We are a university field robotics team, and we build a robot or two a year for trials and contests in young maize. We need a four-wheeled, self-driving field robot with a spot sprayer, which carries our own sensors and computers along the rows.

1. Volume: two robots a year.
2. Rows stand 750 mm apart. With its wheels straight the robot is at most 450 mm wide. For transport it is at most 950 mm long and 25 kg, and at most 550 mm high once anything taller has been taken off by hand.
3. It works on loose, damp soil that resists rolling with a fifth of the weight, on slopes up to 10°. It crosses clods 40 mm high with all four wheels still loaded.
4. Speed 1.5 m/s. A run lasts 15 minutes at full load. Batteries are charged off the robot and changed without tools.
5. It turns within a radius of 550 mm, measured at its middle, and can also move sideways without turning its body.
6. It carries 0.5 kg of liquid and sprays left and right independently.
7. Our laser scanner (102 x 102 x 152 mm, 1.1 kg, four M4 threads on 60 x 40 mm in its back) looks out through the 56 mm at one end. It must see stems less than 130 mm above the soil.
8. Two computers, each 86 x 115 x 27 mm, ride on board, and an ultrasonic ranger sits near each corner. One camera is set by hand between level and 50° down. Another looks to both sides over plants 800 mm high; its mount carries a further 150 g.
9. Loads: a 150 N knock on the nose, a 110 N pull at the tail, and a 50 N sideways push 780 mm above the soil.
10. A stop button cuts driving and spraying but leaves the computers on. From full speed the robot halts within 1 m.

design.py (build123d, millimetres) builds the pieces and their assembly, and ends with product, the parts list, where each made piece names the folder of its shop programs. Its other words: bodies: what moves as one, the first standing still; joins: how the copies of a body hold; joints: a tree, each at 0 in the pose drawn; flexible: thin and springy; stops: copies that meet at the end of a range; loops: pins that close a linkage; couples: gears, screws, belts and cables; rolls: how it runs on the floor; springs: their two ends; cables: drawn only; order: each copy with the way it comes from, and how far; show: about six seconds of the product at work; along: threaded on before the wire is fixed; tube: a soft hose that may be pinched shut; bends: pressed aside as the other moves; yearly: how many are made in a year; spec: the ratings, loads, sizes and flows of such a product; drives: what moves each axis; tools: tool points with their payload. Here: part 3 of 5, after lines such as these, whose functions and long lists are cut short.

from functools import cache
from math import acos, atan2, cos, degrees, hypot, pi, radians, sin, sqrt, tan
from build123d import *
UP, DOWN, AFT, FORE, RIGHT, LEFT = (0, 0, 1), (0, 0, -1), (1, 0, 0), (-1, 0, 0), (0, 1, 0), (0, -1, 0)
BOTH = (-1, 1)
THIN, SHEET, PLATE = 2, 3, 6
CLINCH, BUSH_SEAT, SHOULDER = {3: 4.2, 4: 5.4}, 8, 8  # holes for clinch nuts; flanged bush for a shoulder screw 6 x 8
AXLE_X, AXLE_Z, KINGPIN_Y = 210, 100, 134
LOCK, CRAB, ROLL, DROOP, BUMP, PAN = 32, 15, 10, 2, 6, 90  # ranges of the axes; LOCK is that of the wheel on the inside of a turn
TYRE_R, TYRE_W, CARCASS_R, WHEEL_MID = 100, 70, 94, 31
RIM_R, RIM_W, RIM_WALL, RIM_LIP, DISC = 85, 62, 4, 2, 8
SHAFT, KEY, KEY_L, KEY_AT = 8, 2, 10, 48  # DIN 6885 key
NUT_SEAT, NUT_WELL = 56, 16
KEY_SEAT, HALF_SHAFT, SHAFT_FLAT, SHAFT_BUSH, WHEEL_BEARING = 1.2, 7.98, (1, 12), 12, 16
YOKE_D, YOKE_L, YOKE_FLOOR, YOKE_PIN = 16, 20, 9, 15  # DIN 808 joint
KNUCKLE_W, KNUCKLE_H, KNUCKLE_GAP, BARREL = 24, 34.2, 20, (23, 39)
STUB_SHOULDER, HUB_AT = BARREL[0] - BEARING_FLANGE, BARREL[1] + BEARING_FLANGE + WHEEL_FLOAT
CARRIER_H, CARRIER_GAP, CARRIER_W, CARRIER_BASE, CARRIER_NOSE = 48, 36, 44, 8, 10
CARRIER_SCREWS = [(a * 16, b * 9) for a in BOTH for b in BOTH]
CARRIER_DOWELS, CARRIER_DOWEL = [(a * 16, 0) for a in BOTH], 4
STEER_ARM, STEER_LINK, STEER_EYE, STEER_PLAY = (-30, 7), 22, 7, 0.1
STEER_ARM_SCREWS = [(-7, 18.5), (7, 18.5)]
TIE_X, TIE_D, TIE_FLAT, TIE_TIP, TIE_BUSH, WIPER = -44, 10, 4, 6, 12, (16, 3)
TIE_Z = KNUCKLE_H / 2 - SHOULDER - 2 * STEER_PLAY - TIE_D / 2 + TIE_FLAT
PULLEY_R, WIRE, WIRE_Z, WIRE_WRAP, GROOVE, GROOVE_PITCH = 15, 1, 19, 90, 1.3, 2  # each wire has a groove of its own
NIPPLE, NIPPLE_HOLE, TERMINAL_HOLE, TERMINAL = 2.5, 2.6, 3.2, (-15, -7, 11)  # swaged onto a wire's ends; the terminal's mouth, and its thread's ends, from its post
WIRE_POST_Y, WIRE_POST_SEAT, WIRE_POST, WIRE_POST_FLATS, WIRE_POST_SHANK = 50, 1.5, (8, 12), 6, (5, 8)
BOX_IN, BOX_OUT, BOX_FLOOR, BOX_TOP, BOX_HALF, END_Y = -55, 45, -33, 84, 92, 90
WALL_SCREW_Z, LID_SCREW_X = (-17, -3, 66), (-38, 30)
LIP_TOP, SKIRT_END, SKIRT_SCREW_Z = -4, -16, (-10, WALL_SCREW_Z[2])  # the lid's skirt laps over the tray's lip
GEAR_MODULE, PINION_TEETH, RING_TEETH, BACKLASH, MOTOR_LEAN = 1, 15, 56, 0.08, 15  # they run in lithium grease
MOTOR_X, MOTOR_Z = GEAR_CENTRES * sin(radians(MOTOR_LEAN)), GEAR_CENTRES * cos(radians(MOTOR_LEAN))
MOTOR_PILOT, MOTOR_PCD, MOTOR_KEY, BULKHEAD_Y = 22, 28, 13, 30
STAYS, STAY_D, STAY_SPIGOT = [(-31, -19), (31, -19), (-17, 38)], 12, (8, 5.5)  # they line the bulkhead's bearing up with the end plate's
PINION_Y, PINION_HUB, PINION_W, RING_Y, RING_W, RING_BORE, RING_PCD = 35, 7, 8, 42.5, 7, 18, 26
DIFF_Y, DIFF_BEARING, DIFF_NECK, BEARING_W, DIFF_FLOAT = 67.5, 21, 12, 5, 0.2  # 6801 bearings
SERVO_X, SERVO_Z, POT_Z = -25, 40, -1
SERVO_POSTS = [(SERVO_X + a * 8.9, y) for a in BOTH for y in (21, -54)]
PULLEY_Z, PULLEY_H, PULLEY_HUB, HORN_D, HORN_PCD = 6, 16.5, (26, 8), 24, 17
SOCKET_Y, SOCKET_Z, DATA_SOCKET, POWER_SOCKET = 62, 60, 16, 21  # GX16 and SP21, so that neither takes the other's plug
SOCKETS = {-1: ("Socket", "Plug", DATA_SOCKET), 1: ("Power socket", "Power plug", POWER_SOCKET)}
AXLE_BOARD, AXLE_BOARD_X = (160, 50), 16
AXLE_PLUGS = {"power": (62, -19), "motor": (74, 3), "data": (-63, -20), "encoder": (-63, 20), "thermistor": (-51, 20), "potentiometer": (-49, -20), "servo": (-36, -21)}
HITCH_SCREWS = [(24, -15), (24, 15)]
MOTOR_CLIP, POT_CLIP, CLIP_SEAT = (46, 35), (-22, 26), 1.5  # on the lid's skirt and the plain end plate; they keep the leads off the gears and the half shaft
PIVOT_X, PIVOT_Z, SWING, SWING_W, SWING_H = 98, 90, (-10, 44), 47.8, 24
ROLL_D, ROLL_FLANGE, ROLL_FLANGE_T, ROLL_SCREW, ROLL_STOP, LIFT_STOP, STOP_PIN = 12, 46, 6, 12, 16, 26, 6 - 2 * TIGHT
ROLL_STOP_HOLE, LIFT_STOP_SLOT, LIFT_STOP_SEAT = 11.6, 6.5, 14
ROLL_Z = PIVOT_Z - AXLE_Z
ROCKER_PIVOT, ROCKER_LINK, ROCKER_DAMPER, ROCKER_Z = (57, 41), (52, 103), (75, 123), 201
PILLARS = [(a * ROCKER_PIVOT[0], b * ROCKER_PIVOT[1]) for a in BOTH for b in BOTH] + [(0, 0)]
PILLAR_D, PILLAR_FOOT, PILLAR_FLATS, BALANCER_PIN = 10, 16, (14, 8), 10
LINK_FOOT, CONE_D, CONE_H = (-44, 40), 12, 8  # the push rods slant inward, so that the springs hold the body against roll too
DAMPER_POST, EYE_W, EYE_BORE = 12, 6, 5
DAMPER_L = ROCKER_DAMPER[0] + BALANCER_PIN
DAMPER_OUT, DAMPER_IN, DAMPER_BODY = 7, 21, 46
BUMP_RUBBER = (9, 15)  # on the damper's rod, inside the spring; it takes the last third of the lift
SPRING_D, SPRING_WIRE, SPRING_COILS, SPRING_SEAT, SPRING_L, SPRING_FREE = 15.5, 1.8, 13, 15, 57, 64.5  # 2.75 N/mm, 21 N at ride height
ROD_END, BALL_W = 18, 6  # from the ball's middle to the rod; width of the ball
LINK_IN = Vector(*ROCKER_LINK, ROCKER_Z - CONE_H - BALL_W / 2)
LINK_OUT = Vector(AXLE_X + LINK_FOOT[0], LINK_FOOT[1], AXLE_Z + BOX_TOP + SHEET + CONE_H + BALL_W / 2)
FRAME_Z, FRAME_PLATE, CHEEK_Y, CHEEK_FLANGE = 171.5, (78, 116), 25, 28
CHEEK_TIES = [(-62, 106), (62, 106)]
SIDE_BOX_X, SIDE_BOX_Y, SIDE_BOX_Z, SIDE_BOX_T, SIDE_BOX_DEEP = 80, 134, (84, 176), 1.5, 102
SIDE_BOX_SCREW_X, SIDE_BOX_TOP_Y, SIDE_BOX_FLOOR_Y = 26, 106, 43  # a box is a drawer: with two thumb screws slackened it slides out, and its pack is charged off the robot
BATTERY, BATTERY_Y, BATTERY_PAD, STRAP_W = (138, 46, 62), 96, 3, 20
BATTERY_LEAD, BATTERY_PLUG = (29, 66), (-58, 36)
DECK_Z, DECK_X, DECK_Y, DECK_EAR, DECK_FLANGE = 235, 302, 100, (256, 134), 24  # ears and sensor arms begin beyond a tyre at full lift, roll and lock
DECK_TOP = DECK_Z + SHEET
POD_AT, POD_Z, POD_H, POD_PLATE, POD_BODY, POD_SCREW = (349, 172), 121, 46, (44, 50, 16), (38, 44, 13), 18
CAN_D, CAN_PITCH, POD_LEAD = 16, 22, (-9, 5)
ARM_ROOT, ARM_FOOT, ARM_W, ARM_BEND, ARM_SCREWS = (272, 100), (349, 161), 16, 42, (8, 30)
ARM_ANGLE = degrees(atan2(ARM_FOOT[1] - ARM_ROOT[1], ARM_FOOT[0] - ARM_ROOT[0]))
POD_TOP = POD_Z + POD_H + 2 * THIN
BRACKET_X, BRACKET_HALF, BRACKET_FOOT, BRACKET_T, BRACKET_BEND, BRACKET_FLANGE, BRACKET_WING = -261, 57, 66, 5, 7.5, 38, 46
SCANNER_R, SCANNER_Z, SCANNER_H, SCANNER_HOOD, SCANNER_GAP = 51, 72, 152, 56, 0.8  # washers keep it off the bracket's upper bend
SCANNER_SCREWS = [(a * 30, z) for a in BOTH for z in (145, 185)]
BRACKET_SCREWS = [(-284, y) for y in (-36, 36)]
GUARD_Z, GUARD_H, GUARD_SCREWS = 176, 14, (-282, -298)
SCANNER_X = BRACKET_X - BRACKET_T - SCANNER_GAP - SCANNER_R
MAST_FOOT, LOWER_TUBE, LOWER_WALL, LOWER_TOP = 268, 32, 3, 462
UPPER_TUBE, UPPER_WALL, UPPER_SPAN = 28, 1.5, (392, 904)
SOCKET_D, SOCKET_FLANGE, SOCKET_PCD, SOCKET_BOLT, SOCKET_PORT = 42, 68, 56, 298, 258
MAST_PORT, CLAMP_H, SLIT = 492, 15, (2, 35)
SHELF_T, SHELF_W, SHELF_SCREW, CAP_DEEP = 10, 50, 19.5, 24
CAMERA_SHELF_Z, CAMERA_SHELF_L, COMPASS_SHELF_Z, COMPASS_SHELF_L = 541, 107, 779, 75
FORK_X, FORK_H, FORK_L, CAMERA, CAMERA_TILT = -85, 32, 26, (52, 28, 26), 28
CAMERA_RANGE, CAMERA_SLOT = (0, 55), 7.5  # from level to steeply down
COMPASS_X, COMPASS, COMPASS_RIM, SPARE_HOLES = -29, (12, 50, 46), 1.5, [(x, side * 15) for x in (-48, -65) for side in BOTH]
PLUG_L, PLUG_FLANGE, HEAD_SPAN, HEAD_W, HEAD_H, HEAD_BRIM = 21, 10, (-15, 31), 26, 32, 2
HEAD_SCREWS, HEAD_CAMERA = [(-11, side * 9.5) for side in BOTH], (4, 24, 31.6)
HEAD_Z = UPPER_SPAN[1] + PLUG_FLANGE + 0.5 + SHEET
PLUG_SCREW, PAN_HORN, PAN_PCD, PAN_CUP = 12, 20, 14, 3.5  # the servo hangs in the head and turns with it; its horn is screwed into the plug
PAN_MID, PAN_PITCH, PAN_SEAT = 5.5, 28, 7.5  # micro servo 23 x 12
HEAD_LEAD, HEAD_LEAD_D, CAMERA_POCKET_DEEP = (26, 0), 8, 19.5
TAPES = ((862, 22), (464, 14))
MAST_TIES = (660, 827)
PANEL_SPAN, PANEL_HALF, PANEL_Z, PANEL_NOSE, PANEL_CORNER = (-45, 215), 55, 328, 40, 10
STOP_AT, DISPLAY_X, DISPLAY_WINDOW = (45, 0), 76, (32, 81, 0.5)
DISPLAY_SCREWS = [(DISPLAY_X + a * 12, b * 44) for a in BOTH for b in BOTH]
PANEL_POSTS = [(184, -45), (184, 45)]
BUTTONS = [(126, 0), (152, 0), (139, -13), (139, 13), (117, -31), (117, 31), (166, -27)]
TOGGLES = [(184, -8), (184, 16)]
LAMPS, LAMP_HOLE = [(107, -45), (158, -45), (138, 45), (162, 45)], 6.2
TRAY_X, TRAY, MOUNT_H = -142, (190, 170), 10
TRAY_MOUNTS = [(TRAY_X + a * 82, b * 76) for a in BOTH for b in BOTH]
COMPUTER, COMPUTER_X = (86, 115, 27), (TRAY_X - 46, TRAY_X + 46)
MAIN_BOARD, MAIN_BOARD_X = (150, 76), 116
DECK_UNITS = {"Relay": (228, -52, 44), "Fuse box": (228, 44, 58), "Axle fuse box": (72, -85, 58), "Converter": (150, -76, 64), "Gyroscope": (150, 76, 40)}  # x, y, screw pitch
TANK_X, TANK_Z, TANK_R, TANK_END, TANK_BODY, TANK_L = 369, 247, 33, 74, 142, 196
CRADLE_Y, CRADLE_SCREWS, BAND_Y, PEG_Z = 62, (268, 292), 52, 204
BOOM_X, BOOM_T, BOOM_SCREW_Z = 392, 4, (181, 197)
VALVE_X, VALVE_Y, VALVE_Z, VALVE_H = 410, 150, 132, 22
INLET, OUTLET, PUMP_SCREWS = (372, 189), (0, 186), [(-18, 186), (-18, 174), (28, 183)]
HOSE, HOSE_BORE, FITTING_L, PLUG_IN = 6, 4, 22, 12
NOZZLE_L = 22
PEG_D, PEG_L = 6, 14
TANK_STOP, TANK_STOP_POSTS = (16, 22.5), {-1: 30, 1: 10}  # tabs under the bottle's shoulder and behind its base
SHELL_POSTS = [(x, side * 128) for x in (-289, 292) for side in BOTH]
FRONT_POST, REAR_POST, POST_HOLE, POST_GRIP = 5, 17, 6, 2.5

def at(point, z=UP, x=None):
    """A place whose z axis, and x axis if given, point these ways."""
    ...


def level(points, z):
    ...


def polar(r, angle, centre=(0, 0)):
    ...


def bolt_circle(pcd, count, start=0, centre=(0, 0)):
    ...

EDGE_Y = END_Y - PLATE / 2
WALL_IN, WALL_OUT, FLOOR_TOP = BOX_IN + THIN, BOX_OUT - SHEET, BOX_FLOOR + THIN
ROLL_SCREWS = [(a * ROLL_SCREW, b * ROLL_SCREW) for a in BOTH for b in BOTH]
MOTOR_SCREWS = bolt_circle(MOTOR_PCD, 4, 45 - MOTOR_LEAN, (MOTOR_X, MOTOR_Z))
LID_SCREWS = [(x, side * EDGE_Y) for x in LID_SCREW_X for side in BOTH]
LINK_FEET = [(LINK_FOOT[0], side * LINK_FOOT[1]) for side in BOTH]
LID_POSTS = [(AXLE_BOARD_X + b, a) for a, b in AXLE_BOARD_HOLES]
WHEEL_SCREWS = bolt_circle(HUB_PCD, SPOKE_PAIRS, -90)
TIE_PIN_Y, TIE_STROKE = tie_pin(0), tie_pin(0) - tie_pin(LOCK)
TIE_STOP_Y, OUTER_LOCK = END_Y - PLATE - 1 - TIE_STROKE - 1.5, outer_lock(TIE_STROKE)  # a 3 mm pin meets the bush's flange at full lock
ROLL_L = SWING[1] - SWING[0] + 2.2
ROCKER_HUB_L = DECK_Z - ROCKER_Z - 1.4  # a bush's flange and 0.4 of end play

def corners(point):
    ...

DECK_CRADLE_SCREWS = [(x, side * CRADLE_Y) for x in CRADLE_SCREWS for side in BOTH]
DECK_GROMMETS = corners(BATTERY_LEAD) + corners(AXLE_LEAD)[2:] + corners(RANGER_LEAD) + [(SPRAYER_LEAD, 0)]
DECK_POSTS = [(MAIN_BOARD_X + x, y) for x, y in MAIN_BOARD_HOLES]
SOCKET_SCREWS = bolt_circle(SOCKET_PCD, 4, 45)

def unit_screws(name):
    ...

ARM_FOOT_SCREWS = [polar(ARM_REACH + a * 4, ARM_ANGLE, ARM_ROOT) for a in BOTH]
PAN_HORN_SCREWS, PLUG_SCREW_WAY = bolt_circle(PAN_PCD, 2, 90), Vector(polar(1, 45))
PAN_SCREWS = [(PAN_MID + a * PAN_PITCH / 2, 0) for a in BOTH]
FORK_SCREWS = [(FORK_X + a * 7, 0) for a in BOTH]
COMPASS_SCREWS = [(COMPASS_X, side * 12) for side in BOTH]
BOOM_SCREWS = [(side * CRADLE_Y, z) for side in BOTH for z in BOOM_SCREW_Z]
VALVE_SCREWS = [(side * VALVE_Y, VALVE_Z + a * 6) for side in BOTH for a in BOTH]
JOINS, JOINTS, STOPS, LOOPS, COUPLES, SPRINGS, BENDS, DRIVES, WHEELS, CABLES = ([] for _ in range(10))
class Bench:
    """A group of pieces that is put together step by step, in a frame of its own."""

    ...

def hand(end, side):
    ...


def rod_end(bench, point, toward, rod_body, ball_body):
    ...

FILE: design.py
def wheel_end(module, name, end, side):
    """Carrier, shafts, knuckle and steering arm at one end of a module."""
    corner, out = f"{name} {hand(end, side)}", (0, side, 0)
    knuckle_body, wheel, shaft, cross, link = (f"{corner} {part}" for part in ("knuckle", "wheel", "half shaft", "cross", "steering link"))
    kingpin = Pos(0, side * KINGPIN_Y, 0) * Rot(0, 0, 90 - 90 * side)
    base = END_Y + CARRIER_BASE

    fork = module.aside(f"{hand(end, side)} carrier", kingpin)
    carrier = fork.put("Carrier", Location())
    fork.put("Shaft bush", at((0, base - KINGPIN_Y, 0), LEFT), RIGHT, press=carrier)
    for a in BOTH:
        fork.put("Kingpin bush", at((0, 0, a * CARRIER_H / 2), (0, 0, -a)), (0, 0, a), press=carrier)
    module.take(fork, out)
    module.fit("Cap screw M4x14", [(x, side * base, z) for x, z in CARRIER_SCREWS], out)

    upright = module.aside(f"{hand(end, side)} knuckle", kingpin, knuckle_body)
    outward, inward = at((0, 0, 0), RIGHT, (side, 0, 0)), at((0, 0, 0), LEFT, (side, 0, 0))
    module.put("Short half shaft" if side > 0 else "Long half shaft", kingpin * inward * Pos(0, 0, YOKE_FLOOR), out, shaft)
    knuckle = upright.put("Knuckle", Location())
    inner_seat, outer_seat = at((0, STUB_SHOULDER, 0), RIGHT), at((0, HUB_AT, 0), LEFT)
    first = upright.unit(LEFT, ("Wheel bearing outer ring", inner_seat), ("Wheel bearing inner ring", inner_seat, wheel))
    upright.fit("Bearing spacer", [(0, STUB_SHOULDER + BEARING_W, 0)], RIGHT, wheel)
    second = upright.unit(RIGHT, ("Wheel bearing outer ring", outer_seat), ("Wheel bearing inner ring", outer_seat, wheel))
    JOINS.extend([ring, knuckle, "press"] for ring in (first[0], second[0]))
    line = upright.aside("shafts", body=wheel)
    yokes = line.unit(UP, ("Outer yoke", outward), ("Inner yoke", inward, shaft), ("Joint cross", outward, cross))
    line.put("Stub axle", outward, RIGHT)
    line.put("Spring pin", at((-YOKE_D / 2, YOKE_PIN, 0), AFT), AFT, press=yokes[0])
    upright.take(line, LEFT)
    upright.put("Key", outward * at((SHAFT / 2 - KEY_SEAT, 0, KEY_AT), AFT, UP), (side, 0, 0), wheel)
    upright.put("Hub", outward, RIGHT, wheel)
    upright.fit("Washer M6", [(0, NUT_SEAT, 0)], RIGHT, wheel)
    upright.fit("Lock nut M6", [(0, NUT_SEAT + 1.6, 0)], RIGHT, wheel)
    module.take(upright, out)
    for a in BOTH:
        module.fit("Shoulder screw", [(0, side * KINGPIN_Y, a * (KNUCKLE_H / 2 + SHOULDER))], (0, 0, a), knuckle_body)
    module.put("Spring pin", kingpin * at((-YOKE_D / 2, -YOKE_PIN, 0), AFT), AFT, shaft, press=yokes[1])

    arm, top = module.aside(f"{hand(end, side)} steering arm", body=knuckle_body), KNUCKLE_H / 2
    eye, pin = Vector(STEER_ARM[0], side * (KINGPIN_Y + STEER_ARM[1])), Vector(TIE_X, side * TIE_PIN_Y)
    under = at((eye.X, eye.Y, top - STEER_PLAY - 1 - PLATE), UP, pin - eye)
    arm.put("Steering arm", at((0, side * KINGPIN_Y, top + (1 - side) * PLATE / 2), (0, 0, side)))
    bushed = arm.aside("link", under, link)
    plate = bushed.put("Steering link", Location())
    bushed.put("Kingpin bush", at((0, 0, PLATE), DOWN), UP, press=plate)
    bushed.put("Kingpin bush", Pos(STEER_LINK, 0, 0), DOWN, press=plate)
    arm.take(bushed, DOWN)
    arm.fit("Shoulder screw", [(eye.X, eye.Y, top - SHOULDER)], DOWN)
    module.take(arm)
    module.fit("Cap screw M4x12", [(x, side * (KINGPIN_Y + y), top + PLATE) for x, y in STEER_ARM_SCREWS], UP, knuckle_body)
    module.fit("Shoulder screw", [(pin.X, pin.Y, top - 2 * STEER_PLAY)], UP, f"{name} tie rod")

    centre = (0, side * KINGPIN_Y, 0)
    module.joint(f"{name} steering" if side > 0 else f"{corner} kingpin", module.body, knuckle_body, centre, UP, sorted((-side * OUTER_LOCK, side * LOCK)))
    module.joint(link, knuckle_body, link, under.position + Vector(0, 0, PLATE / 2), UP)
    LOOPS.append({"between": [link, f"{name} tie rod"], "at": module.point((pin.X, pin.Y, under.position.Z + PLATE / 2)), "axis": [0, 0, 1]})
    module.joint(shaft, f"{name} differential", shaft, (0, DIFF_Y, 0), (0, -end, 0))
    module.joint(cross, shaft, cross, centre, UP)
    module.joint(f"{corner} outer yoke", cross, wheel, centre, AFT)
    LOOPS.append({"between": [wheel, knuckle_body], "at": module.point((0, side * (KINGPIN_Y + BARREL[1] - 1), 0)), "axis": [0, 1, 0]})  # the wheel's bearings close the drive line


def steering_wires(module, slider, name):
    """Each runs from its nipple in the pulley to a threaded terminal in a post of the tie rod, whose two nuts tension it and set the wheels straight."""
    pulley, tie, x = f"{name} pulley", f"{name} tie rod", SERVO_X - PULLEY_R
    for side in BOTH:
        z, post = WIRE_Z + side * GROOVE_PITCH / 2, wire_post(side)
        along = lambda s: (post * Pos(0, s, WIRE_Z - post.position.Z)).position
        out = along(1) - along(0)
        end = slider.aside(f"{hand(1, side)} wire")
        end.put("Wire terminal", at(along(0), out))
        end.fit("Nut M3", [along(-WIRE_POST_FLATS / 2 - 2.4)], tuple(out))
        slider.take(end, [tuple(out * -16), (0, 0, 30)])
        slider.fit("Nut M3", [along(WIRE_POST_FLATS / 2)], tuple(out))
        wrap = [((*polar(PULLEY_R + 0.1, 180 + side * a, (SERVO_X, 0)), z), (*polar(1, 180 + side * (a - 90)), 0), pulley) for a in (WIRE_WRAP, 70)]
        module.cable(WIRE, "stainless steel", *wrap, ((x - 0.1, 0, z), out), (along(TERMINAL[0]), out, tie))


def wire_post(side):
    """A post's place, with its y axis along the wire."""
    return Pos(TIE_X, side * WIRE_POST_Y, TIE_Z + TIE_D / 2 - WIRE_POST_SEAT) * Rot(0, 0, degrees(atan2(SERVO_X - PULLEY_R - TIE_X, side * WIRE_POST_Y)))


def module_end(bench, piece, side):
    """An end plate with the carrier's dowels, and the tie rod's bush and wiper."""
    out, inward = (0, side, 0), (0, -side, 0)
    plate = bench.put(piece, at((0, side * EDGE_Y + PLATE / 2, 0), LEFT))
    bush = bench.put("Tie rod bush", at((TIE_X, side * (END_Y - PLATE), TIE_Z), out), inward, press=plate)
    bench.fit("Wiper", [(TIE_X, side * END_Y, TIE_Z)], out, glue=plate)
    bench.fit("Dowel 4x12", [(x, side * (END_Y - PLATE), z) for x, z in CARRIER_DOWELS], out, press=plate)
    return plate, bush


def road_wheel(bench, name, end, side):
    wheel = f"{name} {hand(1, side)} wheel"
    middle = (end * AXLE_X, side * (KINGPIN_Y + WHEEL_MID), AXLE_Z)
    place = at(middle, (0, side, 0), (end, 0, 0))
    group = bench.aside(wheel, body=wheel)
    rim = group.put("Rim", place)
    WHEELS.append([f"{name} drive", group.put("Tyre", at(middle, RIGHT), RIGHT, press=rim)])
    bench.take(group, (0, side, 0))
    bench.fit("Cap screw M4x16", [(place * Pos(x, y, RIM_W / 2)).position for x, y in WHEEL_SCREWS], (0, side, 0), wheel)


def axle_module(name, end):
    turn = Rot(0, 0, 90 - 90 * end)
    swing, diff, rotor, pulley, tie = (f"{name} {part}" for part in ("swing block", "differential", "motor shaft", "pulley", "tie rod"))
    module = Bench(f"{name} module", turn * Pos(AXLE_X, 0, AXLE_Z), f"{name} axle")
    pivot = (PIVOT_X - AXLE_X, 0, ROLL_Z)
    module.joint(f"{name} lift", "frame", swing, pivot, LEFT, [-DROOP, BUMP], lifted=True)  # the axle droops to its stop when the robot is lifted
    module.joint(f"{name} roll", swing, module.body, pivot, (end, 0, 0), [-ROLL, ROLL])
    module.joint(f"{name} drive", module.body, diff, (0, DIFF_Y, 0), (0, -end, 0))
    module.joint(rotor, module.body, rotor, (MOTOR_X, BULKHEAD_Y, MOTOR_Z), (0, -end, 0))
    module.joint(pulley, module.body, pulley, (SERVO_X, 0, WIRE_Z), UP)
    module.joint(tie, module.body, tie, (TIE_X, 0, TIE_Z), RIGHT, [-TIE_STROKE, TIE_STROKE], "slide")

    tray = module.put("Axle tray", Pos(0, 0, BOX_FLOOR))
    module.fit("Clinch nut M4", level(HITCH_SCREWS, FLOOR_TOP), press=tray)
    beam = BOX_IN - PLATE
    module.fit("Axle beam", [(BOX_IN, 0, ROLL_Z)], FORE)
    pin, = module.fit("Roll pin", [(beam, 0, ROLL_Z)], FORE)
    module.fit("Cap screw M4x14", [(WALL_IN, y, ROLL_Z + z) for y, z in ROLL_SCREWS], AFT)
    roll_stop, _ = module.fit("Dowel 6x14", [(beam, a * ROLL_STOP, ROLL_Z) for a in BOTH], FORE, press=pin)
    sockets = {}
    for side, (piece, _, d) in SOCKETS.items():
        sockets[side], = module.fit(piece, [(BOX_IN, side * SOCKET_Y, SOCKET_Z)], FORE)
        module.fit(f"Panel nut M{d}", [(WALL_IN, side * SOCKET_Y, SOCKET_Z)], AFT)

    centres = (sin(radians(MOTOR_LEAN)), 0, cos(radians(MOTOR_LEAN)))
    on_motor, on_axle = at((MOTOR_X, BULKHEAD_Y, MOTOR_Z), RIGHT, centres), at((0, 0, 0), RIGHT, centres)
    drive = module.aside("drive")
    bulkhead = drive.put("Bulkhead", at((0, BULKHEAD_Y + PLATE, 0), LEFT))
    seat = on_axle * Pos(0, 0, BULKHEAD_Y + PLATE - BEARING_W)
    near = drive.unit(RIGHT, ("Differential bearing outer ring", seat), ("Differential bearing inner ring", seat, diff))
    motor = drive.unit(LEFT, ("Gear motor", on_motor), ("Gear motor shaft", on_motor, rotor))
    drive.fit("Cap screw M3x12", [(x, BULKHEAD_Y + PLATE, z) for x, z in MOTOR_SCREWS], RIGHT)
    drive.put("Key", on_motor * at((SHAFT / 2 - KEY_SEAT, 0, MOTOR_KEY), AFT, UP), centres, rotor)
    pinion = drive.put("Pinion", on_motor * Pos(0, 0, PINION_Y - BULKHEAD_Y), RIGHT, rotor)
    drive.fit("Set screw M3x3", [(on_motor * Pos(0, -7, PINION_Y - BULKHEAD_Y + PINION_HUB / 2)).position], (-centres[2], 0, centres[0]), rotor)
    gears = drive.aside("differential", body=diff)
    case, *side_gears = gears.unit(UP, ("Differential case", on_axle), *[("Side gear", at((0, DIFF_Y, 0), (0, side, 0)), f"{name} {hand(end, side)} half shaft") for side in BOTH])
    ring = gears.put("Ring gear", on_axle * Pos(0, 0, RING_Y), LEFT)
    gears.fit("Cap screw M3x12", [(on_axle * Pos(x, y, RING_Y)).position for x, y in bolt_circle(RING_PCD, 4)], LEFT)
    drive.take(gears, RIGHT)
    drive.fit("Stay", [(x, BULKHEAD_Y + PLATE, z) for x, z in STAYS], RIGHT)
    closing, plain, bushes = drive.aside("end"), module.aside("end"), {}
    plate, bushes[1] = module_end(closing, "Bearing end plate", 1)
    seat = on_axle * Pos(0, 0, END_Y - PLATE)
    far = closing.unit(LEFT, ("Differential bearing outer ring", seat), ("Differential bearing inner ring", seat, diff))
    JOINS.extend([[near[0], bulkhead, "press"], [far[0], plate, "press"], [near[1], case, "press"], [far[1], case, "press"]])
    drive.take(closing, RIGHT)
    for y, way in ((BULKHEAD_Y, LEFT), (END_Y, RIGHT)):
        drive.fit("Large washer M5", [(x, y, z) for x, z in STAYS], way)
        drive.fit("Button screw M5x12", [(x, y + 1.2 * way[1], z) for x, z in STAYS], way)
    module.take(drive, RIGHT)

    slider = module.aside("tie rod", body=tie)
    rod = slider.put("Tie rod", at((TIE_X, 0, TIE_Z), RIGHT, UP))
    slider.put("Wire post", [wire_post(side) for side in BOTH], press=rod)
    steering_wires(module, slider, name)
    lock_stops = dict(zip(BOTH, slider.fit("Spring pin", [(TIE_X, side * TIE_STOP_Y, TIE_Z - YOKE_D / 2) for side in BOTH], press=rod)))
    module.take(slider, LEFT)
    plate, bushes[-1] = module_end(plain, "Plain end plate", -1)
    plain.put("Cable clip 2", at((POT_CLIP[0], PLATE - END_Y, POT_CLIP[1]), RIGHT, UP), RIGHT, glue=plate)
    module.take(plain, LEFT)
    module.fit("Cap screw M3x14", [(beam, side * EDGE_Y, z) for side in BOTH for z in WALL_SCREW_Z[:2]], FORE)
    module.fit("Button screw M3x8", [(BOX_IN, side * EDGE_Y, WALL_SCREW_Z[2]) for side in BOTH], FORE)

    steering = module.aside("steering", Pos(SERVO_X, 0, 0))
    posts, hung = [(x - SERVO_X, y) for x, y in SERVO_POSTS], at((0, 0, SERVO_Z), DOWN, LEFT)
    servo = steering.unit(UP, ("Steering servo", hung), ("Steering servo horn", hung, pulley))
    steering.put("Pulley", Pos(0, 0, PULLEY_Z), DOWN, pulley)
    steering.fit("Button screw M3x16", level(bolt_circle(HORN_PCD, 2, 90), PULLEY_Z), DOWN, pulley)
    steering.put("Standoff M4x35", [at((x, y, POT_Z + THIN), UP, RIGHT) for x, y in posts], DOWN)
    steering.fit("Button screw M4x10", level(posts, SERVO_Z))
    feedback = steering.aside("potentiometer")
    feedback.put("Potentiometer plate", Pos(-SERVO_X, 0, POT_Z))
    feedback.unit(DOWN, ("Potentiometer", Pos(0, 0, POT_Z)), ("Potentiometer shaft", Pos(0, 0, POT_Z), pulley))
    feedback.fit("Panel nut M7", [(0, 0, POT_Z + THIN)])
    steering.take(feedback, DOWN)
    steering.put("Stud standoff M4x30", [at((x, y, FLOOR_TOP), UP, RIGHT) for x, y in posts], DOWN)
    steering.fit("Set screw M3x12", [(14, 0, PULLEY_Z + 3.5)], AFT, pulley)
    module.take(steering)
    module.fit("Button screw M4x10", level(SERVO_POSTS, BOX_FLOOR), DOWN)
    for side in BOTH:
        angle = 180 + side * WIRE_WRAP
        way = (*polar(1, angle), 0)
        module.put("Wire nipple", at((*polar(HORN_D / 2, angle, (SERVO_X, 0)), WIRE_Z + side * GROOVE_PITCH / 2), way, (*polar(1, angle + 90), 0)), [tuple(Vector(way) * 55), (0, 0, 80)], pulley)  # hooked in while its wire is slack
    for side in (1, -1):
        wheel_end(module, name, end, side)

    lid, top = module.aside("lid"), BOX_TOP + SHEET
    cover = lid.put("Axle lid", at((0, 0, top), DOWN))
    lid.fit("Clinch nut M3", level(LINK_FEET, BOX_TOP), DOWN, press=cover)
    lid.put("Cable clip 6", at((WALL_OUT, *MOTOR_CLIP), FORE, RIGHT), FORE, glue=cover)
    lid.fit("Standoff M3x10", level(LID_POSTS, BOX_TOP), DOWN)
    lid.fit("Button screw M3x8", level(LID_POSTS, top))
    lid.put("Axle board", at((AXLE_BOARD_X, 0, BOX_TOP - 10), DOWN, RIGHT), DOWN)
    lid.fit("Button screw M3x6", level(LID_POSTS, BOX_TOP - 11.6), DOWN)
    module.take(lid)
    module.fit("Button screw M3x8", level(LID_SCREWS, top))
    for piece, z in zip(("Button screw M3x10", "Button screw M3x8"), SKIRT_SCREW_Z):
        module.fit(piece, [(BOX_OUT, side * EDGE_Y, z) for side in BOTH], AFT)
    for side, (_, piece, _) in SOCKETS.items():
        module.put(piece, at((BOX_IN - 2, side * SOCKET_Y, SOCKET_Z), FORE, (0, -side, 1)), FORE, press=sockets[side])  # held by its screw ring
    if end > 0:
        module.put("Hitch", Pos(0, 0, BOX_FLOOR - SHEET), DOWN)
        module.fit("Button screw M4x8", level(HITCH_SCREWS, BOX_FLOOR - SHEET), DOWN)

    gimbal = module.aside("swing block", Pos(*pivot), swing)
    block = gimbal.put("Swing block", Location())
    for x, way in zip(SWING, (FORE, AFT)):
        gimbal.put("Roll bush", at((x, 0, 0), -Vector(way)), way, press=block)
    lift_stops = {side: gimbal.fit("Dowel 6x20", [(LIFT_STOP, side * (SWING_W / 2 - LIFT_STOP_SEAT), 0)], (0, side, 0), press=block)[0] for side in BOTH}
    module.take(gimbal, FORE)
    tip = beam - ROLL_FLANGE_T - ROLL_L
    module.fit("Large washer M5", [(tip, 0, ROLL_Z)], FORE)
    module.fit("Button screw M5x12", [(tip - 1.2, 0, ROLL_Z)], FORE)

    STOPS.extend({"joint": f"{name} roll", "at": a * ROLL, "between": [roll_stop, block]} for a in BOTH)
    STOPS.extend({"joint": f"{name} lift", "at": a, "between": [lift_stops[side], "Cheek-2" if end * side > 0 else "Cheek-1"]} for a in (-DROOP, BUMP) for side in BOTH)
    STOPS.extend({"joint": tie, "at": side * TIE_STROKE, "between": [lock_stops[side], bushes[side]]} for side in BOTH)
    COUPLES.append({"follows": rotor, "drive": f"{name} drive", "ratio": -RING_TEETH / PINION_TEETH, "between": [pinion, ring]})
    COUPLES.append({"follows": f"{name} {hand(end, -1)} half shaft", "drive": f"{name} {hand(end, 1)} half shaft", "ratio": -1, "between": side_gears, "unit": True})
    COUPLES.append({"follows": pulley, "drive": tie, "ratio": -degrees(1 / PULLEY_R), "cable": True})
    DRIVES.append({"joint": f"{name} drive", "by": motor, "rated": 4.23, "peak": 6.35, "speed": 980})  # 1.2 N m at the gearbox, 1.8 at the bridge's limit of 16 A; 610 rpm on 11.1 V, through 15:56
    DRIVES.append({"joint": f"{name} steering", "by": servo, "rated": 1.6, "peak": 4.9, "speed": 135})  # 2.4 N m at the servo, from its pulley of 15 to a lever of 36, less 15 % of friction
    return module


def rocker_hub(bench, plate):
    hub = bench.put("Rocker hub", Location(), press=plate)
    bench.put("Rocker bush", Location(), DOWN, press=hub)
    bench.put("Rocker bush", at((0, 0, ROCKER_HUB_L), DOWN), press=hub)

def suspension(bench):
    balancer = bench.aside("balancer", Pos(0, 0, ROCKER_Z), "balancer")
    rocker_hub(balancer, balancer.put("Balancer", Location()))
    bench.take(balancer)
    bench.joint("balancer", "frame", "balancer", (0, 0, ROCKER_Z), UP)
    for name, end in AXLES:
        for side in BOTH:
            corner = bench.aside(f"{name} {hand(end, side)}", Rot(0, 0, 90 - 90 * end))
            corner.steps = bench.steps
            rocker, link, barrel, piston = (f"{corner.name} {part}" for part in ("rocker", "push rod", "damper", "damper rod"))
            pivot = (ROCKER_PIVOT[0], side * ROCKER_PIVOT[1], ROCKER_Z)
            arm = corner.aside("rocker", Pos(*pivot), rocker)
            rocker_hub(arm, arm.put("Rocker", at((0, 0, (1 - side) * PLATE / 2), (0, 0, side))))
            corner.take(arm)
            corner.joint(rocker, "frame", rocker, pivot, UP)

            # The front dampers hang under the rockers, the rear ones lie above them
            way, face, y = (0, 0, end), ROCKER_Z + (1 + end) * PLATE / 2, side * ROCKER_DAMPER[1]
            eyes = [(ROCKER_DAMPER[0], rocker), (-BALANCER_PIN, "balancer")]
            z = face + end * (DAMPER_POST + EYE_W / 2 + 0.15)
            damper = corner.aside("damper", at((ROCKER_DAMPER[0], y, z), FORE, way), barrel)
            parts = damper.unit(UP, ("Damper body", Location()), ("Damper rod", Location(), piston))
            rubber = damper.put("Bump rubber", Pos(0, 0, SPRING_SEAT + SPRING_L - BUMP_RUBBER[1]), FORE, piston, snap=parts[1])
            BENDS.append([rubber, parts[0]])
            spring = damper.put("Spring", Pos(0, 0, SPRING_SEAT), UP, "frame")
            damper.put("Spring seat", Pos(0, 0, SPRING_SEAT + SPRING_L), FORE, piston)
            for (_, body), along in zip(eyes, (0, DAMPER_L)):
                damper.put("Damper post", at((-DAMPER_POST - EYE_W / 2 - 0.15, 0, along), AFT), FORE, body)
                damper.fit("Large washer M3", [(EYE_W / 2 + 0.15, 0, along)], AFT, body)
            corner.take(damper, (0, side, 0))
            for x, body in eyes:
                corner.fit("Cap screw M3x25", [(x, y, z + end * (EYE_W / 2 + 0.95))], way, body)
            corner.joint(barrel, rocker, barrel, (ROCKER_DAMPER[0], y, z), UP)
            corner.joint(piston, barrel, piston, (0, y, z), AFT, [-DAMPER_OUT, DAMPER_IN], "slide")
            STOPS.extend({"joint": piston, "at": a, "between": parts} for a in (-DAMPER_OUT, DAMPER_IN))
            LOOPS.append({"between": [piston, "balancer"], "at": corner.point((-BALANCER_PIN, y, z)), "axis": [0, 0, 1]})
            SPRINGS.append({"copy": spring, "from": [barrel, damper.point((0, 0, SPRING_SEAT))], "to": [piston, damper.point((0, 0, SPRING_SEAT + SPRING_L))]})

            inner, outer = (Vector(p.X, side * p.Y, p.Z) for p in (LINK_IN, LINK_OUT))
            along = (outer - inner).normalized()
            rod = corner.aside("push rod", body=link)
            rod.put("Push rod", at(inner + along * ROD_END, along))
            rod_end(rod, inner, along, link, rocker)
            rod_end(rod, outer, -along, link, f"{name} axle")
            corner.fit("Link cone", [(inner.X, inner.Y, ROCKER_Z)], DOWN, rocker)
            corner.take(rod, DOWN)
            corner.fit("Cap screw M3x20", [inner - Vector(0, 0, BALL_W / 2)], DOWN, rocker)
            corner.joint(link, rocker, link, inner, along, {way: [-13, 13] for way in ("tilt", "lean", "turn")}, "ball")
            LOOPS.append({"between": [link, f"{name} axle"], "at": corner.point(outer), "type": "ball"})


def chassis(robot):
    modules = [axle_module(name, end) for name, end in AXLES]
    for side in BOTH:
        cheek = robot.aside(f"{hand(1, side)} cheek", Rot(0, 0, 90 + 90 * side))
        plate = cheek.put("Cheek", at((0, -CHEEK_Y, 0), LEFT))
        cheek.put("Trunnion bush", [at((a * PIVOT_X, -CHEEK_Y, PIVOT_Z), LEFT) for a in BOTH], RIGHT, press=plate)
        robot.take(cheek, (0, side, 0))
        if side < 0:
            robot.fit("Standoff M5x50", [(x, -CHEEK_Y, z) for x, z in CHEEK_TIES], RIGHT)
            for module in modules:
                robot.take(module, RIGHT)
        robot.fit("Button screw M5x12", [(x, side * (CHEEK_Y + SHEET), z) for x, z in CHEEK_TIES], (0, side, 0))
        for name, end in AXLES:
            robot.fit("Shoulder screw", [(end * PIVOT_X, side * (SWING_W / 2 + SHOULDER), PIVOT_Z)], (0, side, 0), f"{name} swing block")
    plate = robot.aside("frame plate")
    plate.put("Frame plate", Pos(0, 0, FRAME_Z))
    guides = corners((SIDE_BOX_SCREW_X, SIDE_BOX_TOP_Y))  # the battery boxes slide under their washers
    plate.fit("Clinch nut M3", level(guides, FRAME_Z), DOWN, press="Frame plate-1")
    for piece, z in (("Spacer 2", 0), ("Large washer M3", 2), ("Button screw M3x8", 2.8)):
        plate.fit(piece, level(guides, FRAME_Z + SHEET + z))
    plate.fit("Grommet", level(corners(BATTERY_LEAD)[2:], FRAME_Z), snap="Frame plate-1")
    plate.fit("Pillar", [(0, 0, FRAME_Z + SHEET)])
    plate.fit("Cap screw M5x16", [(0, 0, FRAME_Z)], DOWN)
    robot.take(plate)
    robot.fit("Pillar", level(PILLARS[:4], FRAME_Z + SHEET))
    robot.fit("Cap screw M5x16", level(PILLARS[:4], FRAME_Z - SHEET), DOWN)
    linkage = robot.aside("")
    suspension(linkage)
    linkage.name = "linkage"
    robot.take(linkage)
    for name, end in AXLES:
        for side in BOTH:
            robot.put("Link cone", Pos(end * LINK_OUT.X, side * LINK_OUT.Y, LINK_OUT.Z - BALL_W / 2 - CONE_H), (end, 0, 0), f"{name} axle")
        for piece, z in (("Spacer 2", BALL_W / 2), ("Cap screw M3x25", BALL_W / 2 + 2)):
            robot.fit(piece, [(end * LINK_OUT.X, side * LINK_OUT.Y, LINK_OUT.Z + z) for side in BOTH], UP, f"{name} axle")


def battery_boxes(robot):
    for side in BOTH:
        box, floor = robot.aside(f"{hand(1, side)} battery box", Rot(0, 0, 90 - 90 * side)), SIDE_BOX_Z[0] + SIDE_BOX_T
        sheet = box.put("Battery box", at((0, SIDE_BOX_Y, 0), LEFT))
        box.fit("Clinch nut M4", [(a * SIDE_BOX_SCREW_X, SIDE_BOX_FLOOR_Y, floor) for a in BOTH], press=sheet)
        box.put("Battery pad", Pos(0, BATTERY_Y, floor), [(0, 0, 5), (0, -110, 0)], glue=sheet)
        battery = box.put("Battery", Pos(0, BATTERY_Y, floor + BATTERY_PAD), LEFT)
        box.fit("Pack plug", [(BATTERY_PLUG[0], BATTERY_Y - BATTERY[1] / 2 + 7, floor + BATTERY_PAD + BATTERY_PLUG[1])], LEFT, press=battery)  # held by its contacts
        strap = box.put("Battery strap", Pos(0, BATTERY_Y, SIDE_BOX_Z[0]), "threaded", tie=battery)
        JOINS.append([strap, sheet, "tie"])
        box.fit("Thumb screw M4x8", [(a * SIDE_BOX_SCREW_X, SIDE_BOX_FLOOR_Y, SIDE_BOX_Z[0] - SHEET) for a in BOTH], DOWN)
        robot.take(box, (0, side, 0))


def ranger_pods(deck):
    for name, end in AXLES:
        for side in BOTH:
            flip = lambda points: [(end * x, side * y) for x, y in points]
            pod = deck.aside(f"{name} {hand(1, side)} pod", Pos(end * POD_AT[0], side * POD_AT[1], POD_Z) * Rot(0, 0, degrees(atan2(side, end))))
            housing = pod.put("Pod housing", Pos(0, 0, THIN))
            pod.put("Ultrasonic ranger", Pos(7, 0, THIN + POD_H / 2), [(-4, 0, 0), (0, 0, 60)], glue=housing)
            pod.put("Pod floor", Location(), DOWN)
            (x, y), = flip([polar(1, ARM_ANGLE)])
            deck.put("Sensor arm", at((*flip([ARM_ROOT])[0], 0), (y, -x, 0), (x, y, 0)), DOWN)
            deck.fit("Button screw M3x10", level(flip(polar(s, ARM_ANGLE, ARM_ROOT) for s in ARM_SCREWS), DECK_TOP))
            roof = deck.put("Pod roof", pod.frame * at((0, 0, POD_H + THIN * (3 - end * side) / 2), (0, 0, end * side)), DOWN)
            deck.fit("Small grommet", [pod.point((POD_LEAD[0], end * side * POD_LEAD[1], POD_H + 2 * THIN))], DOWN, snap=roof)
            deck.fit("Button screw M3x8", level(flip(ARM_FOOT_SCREWS), POD_TOP - THIN), DOWN)
            deck.take(pod, DOWN)
            deck.fit("Cap screw M3x55", [pod.point((0, a * POD_SCREW, POD_TOP - POD_Z)) for a in BOTH])
            deck.fit("Lock nut M3", [pod.point((0, a * POD_SCREW, 0)) for a in BOTH], DOWN)


def nose(deck):
    group = deck.aside("nose")
    group.put("Scanner bracket", at((BRACKET_X, 0, 0), FORE, LEFT))
    group.fit("Washer M4", [(BRACKET_X - BRACKET_T, y, z) for y, z in SCANNER_SCREWS], FORE)
    group.unit(FORE, ("Laser scanner", Pos(SCANNER_X, 0, SCANNER_Z)), ("Laser scanner hood", Pos(SCANNER_X, 0, SCANNER_Z)))
    group.fit("Button screw M4x10", [(BRACKET_X, y, z) for y, z in SCANNER_SCREWS], AFT)
    group.put("Scanner guard", Pos(SCANNER_X, 0, GUARD_Z), FORE)
    for side in BOTH:
        group.fit("Button screw M3x6", [(x, side * (BRACKET_HALF + THIN), GUARD_Z) for x in GUARD_SCREWS], (0, side, 0))
    group.put("Bumper", Pos(0, 0, BRACKET_FOOT - PLATE), DOWN)
    group.fit("Button screw M4x10", level(BRACKET_SCREWS, BRACKET_FOOT - PLATE), DOWN)
    deck.take(group, DOWN)
    deck.put("Deck brace", [at((*pillar, DECK_TOP), UP, Vector(screw) - Vector(pillar)) for pillar, screw in zip(PILLARS, BRACKET_SCREWS)])
    deck.fit("Cap screw M4x14", level(BRACKET_SCREWS, DECK_TOP + PLATE))


ELBOW_STEM, TEE_STEM, BRANCH = 30, 20, 17
TEE_Z = OUTLET[1] - BRANCH + PLUG_IN - TEE_STEM
ELBOW_Z = VALVE_Z + VALVE_H / 2 + FITTING_L - PLUG_IN + ELBOW_STEM
SUCTION = [(TANK_X, -40, TANK_Z - 25), (TANK_X, -68, TANK_Z - 25), (TANK_X, -96, TANK_Z), (TANK_X, -184, TANK_Z), (INLET[0], -190, 176), (INLET[0], -100, INLET[1]), (INLET[0], PLUG_IN - 26, INLET[1])]
DELIVERY = [(0, BRANCH - PLUG_IN, TEE_Z), (0, 55, TEE_Z), (0, 95, ELBOW_Z), (0, VALVE_Y - BRANCH + PLUG_IN, ELBOW_Z)]


def sprayer(deck):
    group, back = deck.aside("sprayer"), BOOM_X + BOOM_T
    group.put("Boom", at((BOOM_X, 0, 0), AFT))
    pump = group.put("Pump", Pos(BOOM_X, 0, 0), FORE)
    pegs = {}
    for side in BOTH:
        cradle, inward, face = group.aside(f"{hand(1, side)} cradle"), (0, -side, 0), CRADLE_Y - PLATE / 2
        cradle.put("Cradle", at((0, side * CRADLE_Y, 0), LEFT))
        pegs[side], = cradle.fit("Peg sleeve", [(TANK_X, side * face, PEG_Z)], inward)
        cradle.fit("Button screw M4x25", [(TANK_X, side * (face - PEG_L), PEG_Z)], inward)
        out, post = (0, side, 0), TANK_STOP_POSTS[side]
        for piece, y in ((f"Stud standoff M4x{post}", PLATE), ("Tank stop", PLATE + post), ("Lock nut M4", PLATE + post + THIN)):
            cradle.put(piece, at((TANK_X, side * (face + y), PEG_Z), out, (-side, 0, 0)), out)
        group.take(cradle, FORE)
    group.fit("Button screw M3x10", [(back, y, z) for y, z in BOOM_SCREWS + PUMP_SCREWS], AFT)
    outlet = group.put("Elbow", at((VALVE_X, *OUTLET), AFT, DOWN), AFT, press=pump)
    tee = group.put("Tee", at((VALVE_X, 0, TEE_Z), DOWN), DOWN, press=outlet)
    for side in BOTH:
        valve = Pos(VALVE_X, side * VALVE_Y, VALVE_Z)
        group.unit(AFT, ("Valve body", valve), ("Valve coil", valve * at((8, 0, 0), AFT)))
        group.fit("Button screw M3x10", [(BOOM_X, y, z) for y, z in VALVE_SCREWS if y * side > 0], FORE)
        below, above = (group.put("Push-in fitting", valve * at((0, 0, a * VALVE_H / 2), (0, 0, a)), (0, 0, a)) for a in BOTH)
        group.put("Nozzle", valve * Pos(0, 0, -VALVE_H / 2 - FITTING_L - 5 - NOZZLE_L), DOWN, press=below)
        elbow = group.put("Elbow", at((VALVE_X, side * VALVE_Y, ELBOW_Z), UP, (0, -side, 0)), press=above)
        JOINS.append([group.put("Delivery hose", at((VALVE_X, 0, 0), UP, (side, 0, 0)), "threaded", press=tee), elbow, "press"])
    lying = at((TANK_X, TANK_END, TANK_Z), LEFT, UP)
    tank = group.put("Tank", lying)
    for side in BOTH:
        JOINS.append([group.put("Tank band", at((TANK_X, side * BAND_Y, TANK_Z), LEFT), "wound", tie=tank), pegs[side], "tie"])  # stretched by half, to 15 N a strand, round the tank and over the peg
    strainer = group.put("Strainer", at(SUCTION[0], RIGHT), [(0, 0, 25), (0, -130, 0)])
    cap = group.put("Tank cap", lying * Pos(0, 0, TANK_L), LEFT)
    hose = group.put("Suction hose", Location(), "threaded", press=pump)
    JOINS.extend([[hose, cap, "press"], [hose, strainer, "press"]])
    deck.take(group, DOWN)
    deck.fit("Button screw M3x10", level(DECK_CRADLE_SCREWS, DECK_TOP))


def electronics(deck):
    deck.fit("Clinch nut M4", level(SOCKET_SCREWS + TRAY_MOUNTS, DECK_Z), DOWN, press="Deck-1")
    deck.fit("Grommet", level(DECK_GROMMETS, DECK_Z), snap="Deck-1")
    deck.fit("Rubber mount", level(TRAY_MOUNTS, DECK_TOP))
    deck.fit("Standoff M3x10", level(DECK_POSTS, DECK_TOP))
    deck.fit("Standoff M3x80", level(DISPLAY_SCREWS[2:], DECK_TOP))
    deck.fit("Standoff M3x90", level(PANEL_POSTS, DECK_TOP))
    deck.fit("Button screw M3x8", level(DECK_POSTS + DISPLAY_SCREWS[2:] + PANEL_POSTS, DECK_Z), DOWN)
    for name, (x, y, _) in DECK_UNITS.items():
        deck.put(name, at((x, y, DECK_TOP), UP, RIGHT if x > PANEL_SPAN[1] else AFT))
        deck.fit("Button screw M3x6", level(unit_screws(name), DECK_TOP + 3))


def computers(robot):
    plate, z = robot.aside("computers"), DECK_TOP + MOUNT_H
    plate.put("Electronics plate", Pos(TRAY_X, 0, z))
    plate.fit("Computer", [(x, 0, z + THIN) for x in COMPUTER_X])
    plate.fit("Button screw M3x6", [(x, side * 40, z) for x in COMPUTER_X for side in BOTH], DOWN)
    robot.take(plate)
    robot.fit("Lock nut M4", level(TRAY_MOUNTS, z + THIN))


def control_panel(robot):
    panel, top = robot.aside("panel"), PANEL_Z + THIN
    plate = panel.put("Panel", Pos(0, 0, PANEL_Z))
    panel.put("Panel gasket", Pos(0, 0, top), glue=plate)
    panel.put("Display window", Pos(DISPLAY_X, 0, top), glue=plate)
    panel.unit(UP, ("Stop button body", Pos(*STOP_AT, top)), ("Stop button head", Pos(*STOP_AT, top)))
    panel.fit("Panel nut M16", [(*STOP_AT, PANEL_Z)], DOWN)
    for spot in BUTTONS:
        panel.fit("Push button", [(*spot, top)])
        panel.fit("Panel nut M12", [(*spot, PANEL_Z)], DOWN)
    panel.put("Toggle switch", [Pos(x, y, PANEL_Z) for x, y in TOGGLES], DOWN)
    panel.fit("Panel nut M6", level(TOGGLES, top))
    panel.fit("Panel lamp", level(LAMPS, top))
    panel.fit("Panel nut M6", level(LAMPS, PANEL_Z), DOWN)
    panel.put("Display", Pos(DISPLAY_X, 0, PANEL_Z), DOWN)
    panel.fit("Button screw M3x16", level(DISPLAY_SCREWS[:2], top))
    panel.fit("Lock nut M3", level(DISPLAY_SCREWS[:2], PANEL_Z - 10), DOWN)
    robot.take(panel)
    robot.fit("Button screw M3x20", level(DISPLAY_SCREWS[2:], top))
    robot.fit("Button screw M3x8", level(PANEL_POSTS, top))


def pan_head(mast):
    head, hung = mast.aside("head", Pos(0, 0, HEAD_Z), "head"), at((0, 0, PAN_SEAT), DOWN)
    housing = head.put("Head housing", Location())
    head.put("Head camera", Pos(HEAD_SPAN[1], 0, 0), AFT, glue=housing)
    servo = head.unit(DOWN, ("Pan servo", hung), ("Pan servo horn", hung, "frame"))
    head.fit("Cap screw M2x8", level(PAN_SCREWS, PAN_SEAT - 2.5), DOWN)
    floor = head.aside("floor", Pos(0, 0, -SHEET))
    floor.fit("Head grommet", [(*HEAD_LEAD, 0)], snap=floor.put("Head floor", Location()))
    head.take(floor, DOWN)
    head.fit("Button screw M3x35", level(HEAD_SCREWS, HEAD_H))
    head.put("Mast plug", Pos(0, 0, UPPER_SPAN[1] - HEAD_Z), DOWN, "frame")
    head.fit("Button screw M3x30", level(PAN_HORN_SCREWS, UPPER_SPAN[1] - PLUG_L - HEAD_Z), DOWN, "frame")
    head.joint("camera pan", "frame", "head", (0, 0, 0), UP, [-PAN, PAN])
    DRIVES.append({"joint": "camera pan", "by": servo, "rated": 0.13, "peak": 0.4, "speed": 300})
    return head


def upper_mast(robot):
    mast = robot.aside("upper mast")
    tube = mast.put("Upper mast", Pos(0, 0, UPPER_SPAN[0]))
    mast.put("Cable bush", at((0, UPPER_TUBE / 2, MAST_PORT), LEFT), RIGHT, press=tube)
    connector = mast.aside("connector", Pos(0, 0, UPPER_SPAN[0]))  # the leads are threaded by their bare ends and wired into it
    pins = connector.put("Mast connector plug", Location())
    JOINS.append([connector.put("Mast sleeve", Pos(0, 0, 5), press=pins), tube, "press"])
    connector.put("Mast connector socket", at((0, 0, 0), DOWN), DOWN)  # coupled above the lower mast, before the upper one is put in
    mast.take(connector, DOWN)
    for piece, z in (("Camera shelf", CAMERA_SHELF_Z), ("Compass shelf", COMPASS_SHELF_Z)):
        mast.put(piece, Pos(0, 0, z), FORE)
        mast.put("Shelf cap", Pos(0, 0, z), AFT)
        mast.fit("Cap screw M4x35", [(CAP_DEEP, side * SHELF_SCREW, z + SHELF_T / 2) for side in BOTH], AFT)
    top = CAMERA_SHELF_Z + SHELF_T
    fork = mast.put("Camera fork", Pos(FORK_X, 0, top))
    mast.fit("Button screw M3x8", level(FORK_SCREWS, top + THIN))
    camera, _ = mast.unit(UP, ("Camera", CAMERA_PLACE, "camera"), ("Camera core", CAMERA_PLACE, "camera"))
    mast.joint("camera tilt", "frame", "camera", CAMERA_PLACE.position, LEFT, [a - CAMERA_TILT for a in CAMERA_RANGE], holds_by=[fork, camera])  # set with its four screws slackened; tight, they draw the cheeks onto it
    for side in BOTH:
        _, in_slot = mast.fit("Button screw M3x8", [(CAMERA_PLACE * Pos(x, side * (CAMERA[1] / 2 + THIN), 0)).position for x in (0, -CAMERA_SLOT)], (0, side, 0), "camera")
    STOPS.extend({"joint": "camera tilt", "at": a - CAMERA_TILT, "between": [in_slot, fork]} for a in CAMERA_RANGE)
    mast.unit(UP, *[(piece, Pos(COMPASS_X, 0, COMPASS_SHELF_Z + SHELF_T)) for piece in ("Compass", "Compass lid")])
    mast.fit("Button screw M3x16", level(COMPASS_SCREWS, COMPASS_SHELF_Z), DOWN)
    mast.take(pan_head(mast))
    mast.fit("Button screw M4x10", [PLUG_SCREW_WAY * UPPER_TUBE / 2 + (0, 0, UPPER_SPAN[1] - PLUG_SCREW)], tuple(PLUG_SCREW_WAY))
    for piece, (z, _) in zip(("Wide mast tape", "Narrow mast tape"), TAPES):
        mast.put(piece, Pos(0, 0, z), "wound", glue=tube)
    mast.put("Mast tie", [Pos(0, 0, z) for z in MAST_TIES], "wound", tie=tube)
    robot.take(mast)
    return tube


def put_together():
    robot = Bench("")
    chassis(robot)
    deck = robot.aside("deck")
    deck.put("Deck", Pos(0, 0, DECK_Z))
    electronics(deck)
    ranger_pods(deck)
    nose(deck)
    sprayer(deck)
    robot.take(deck)
    robot.fit("Button screw M5x16", level(PILLARS[:2], DECK_TOP + PLATE))
    robot.fit("Button screw M5x12", level(PILLARS[2:], DECK_TOP))
    foot = robot.aside("mast foot")
    foot.put("Mast socket", Pos(0, 0, DECK_TOP))
    lower = foot.put("Lower mast", Pos(0, 0, MAST_FOOT))
    foot.fit("Cap screw M5x50", [(0, -SOCKET_D / 2, SOCKET_BOLT)], LEFT)
    foot.fit("Lock nut M5", [(0, SOCKET_D / 2, SOCKET_BOLT)], RIGHT)
    for side in BOTH:
        foot.put("Cable bush", at((0, side * SOCKET_D / 2, SOCKET_PORT), (0, -side, 0)), (0, side, 0), press="Mast socket-1")
    robot.take(foot)
    robot.fit("Cap screw M4x12", level(SOCKET_SCREWS, DECK_TOP + PLATE))
    robot.put("Main board", Pos(MAIN_BOARD_X, 0, DECK_TOP + 10))
    robot.fit("Button screw M3x6", level(DECK_POSTS, DECK_TOP + 11.6))
    computers(robot)
    control_panel(robot)
    robot.fit("Mast seal", [(0, 0, PANEL_Z + THIN)], press=lower)
    posts = [(x, y, DECK_TOP + (REAR_POST if x > 0 else FRONT_POST)) for x, y in SHELL_POSTS]
    robot.fit("Spacer 5", level(SHELL_POSTS[:2], DECK_TOP))
    robot.fit("Spacer 17", level(SHELL_POSTS[2:], DECK_TOP))
    robot.fit("Shell washer", posts)
    robot.put("Shell", Location())
    robot.fit("Shell bush", [(x, y, z + 3 + POST_GRIP) for x, y, z in posts])
    for piece, pair in (("Button screw M3x16", posts[:2]), ("Button screw M3x30", posts[2:])):
        robot.fit(piece, [(x, y, z + 6 + POST_GRIP) for x, y, z in pair])
    collar = robot.put("Seat clamp", Pos(0, 0, LOWER_TOP - CLAMP_H))
    robot.put("Seat clamp lever", Pos(0, 0, LOWER_TOP - CLAMP_H), LEFT)
    robot.fit("Seat clamp nut", [(23.5, 8, LOWER_TOP - CLAMP_H / 2)], RIGHT)
    JOINS.extend([[collar, lower, "clamp"], [lower, upper_mast(robot), "clamp"]])
    for name, end in AXLES:
        for side in BOTH:
            road_wheel(robot, name, end, side)
    battery_boxes(robot)
    return robot.steps


AXLES = (("front", -1), ("rear", 1))
CAMERA_PLACE = Pos(FORK_X, 0, CAMERA_SHELF_Z + SHELF_T + FORK_H) * Rot(0, -CAMERA_TILT, 0)
ORDER = put_together()


# ---------------------------------------------------------------- harness
BLACK, RED, GREY, BROWN = "black rubber", "#8c1c1c rubber", "#d5d8dc rubber", "#a8704a rubber"


def module_harness(name, end):
    """Every lead has slack, away from gears and shafts, so that the lid can be held 60 above the box while its board is plugged."""
    module = Bench(name, Rot(0, 0, 90 - 90 * end) * Pos(AXLE_X, 0, AXLE_Z), f"{name} axle")
    plug = lambda which, z: [(AXLE_BOARD_X + AXLE_PLUGS[which][1], AXLE_PLUGS[which][0], h) for h in (z, BOX_TOP - 12)]
    inside, tail = BOX_IN + 9, BULKHEAD_Y - 98
    module.pair(3, RED, (1, -1, 1), (inside, SOCKET_Y, SOCKET_Z), (-38, SOCKET_Y, SOCKET_Z), (-22, 81, SOCKET_Z), (-3, 81, SOCKET_Z), (-3, 81, 36), *plug("power", 36))
    module.lead(3, GREY, (inside, -SOCKET_Y, SOCKET_Z), (-36, -SOCKET_Y, SOCKET_Z), (-20, -82, 58), (16, -82, 55), (16, -63, 55), *plug("data", 55))
    x, (y, z) = WALL_OUT - CLIP_SEAT - 3, MOTOR_CLIP
    module.pair(2.5, RED, (1, 0, 1), *plug("motor", z)[::-1], (x, y + 26, z), (x, y - 14, z), (34, -6, 4), (32, -44, MOTOR_Z), (32, tail - 11, MOTOR_Z), (MOTOR_X, tail - 11, MOTOR_Z), (MOTOR_X, tail, MOTOR_Z))
    x, z = polar(15, -45, (MOTOR_X, MOTOR_Z))
    for which, y in (("encoder", tail + 3), ("thermistor", tail + 9)):
        module.lead(2, GREY, (x, y, z), (x + 3, y, z - 3), (x + 3, y, -8), (36, y, -8), (36, y, 42), *plug(which, 58))
    module.lead(2, BLACK, (SERVO_X, 16.5, 77), (SERVO_X, 30, 77), (SERVO_X, 30, 58), (4, 22, 55), (30, 16, 55), (30, -10, 55), *plug("servo", 55))
    y, (x, z) = PLATE - END_Y + CLIP_SEAT + 1, POT_CLIP
    module.lead(2, GREY, (SERVO_X, -14, POT_Z - 2.5), (SERVO_X, -28, -7), (x, y, -7), (x, y, z + 19), (-10, -56, 55), (24, -56, 55), (24, -38, 55), *plug("potentiometer", 55))
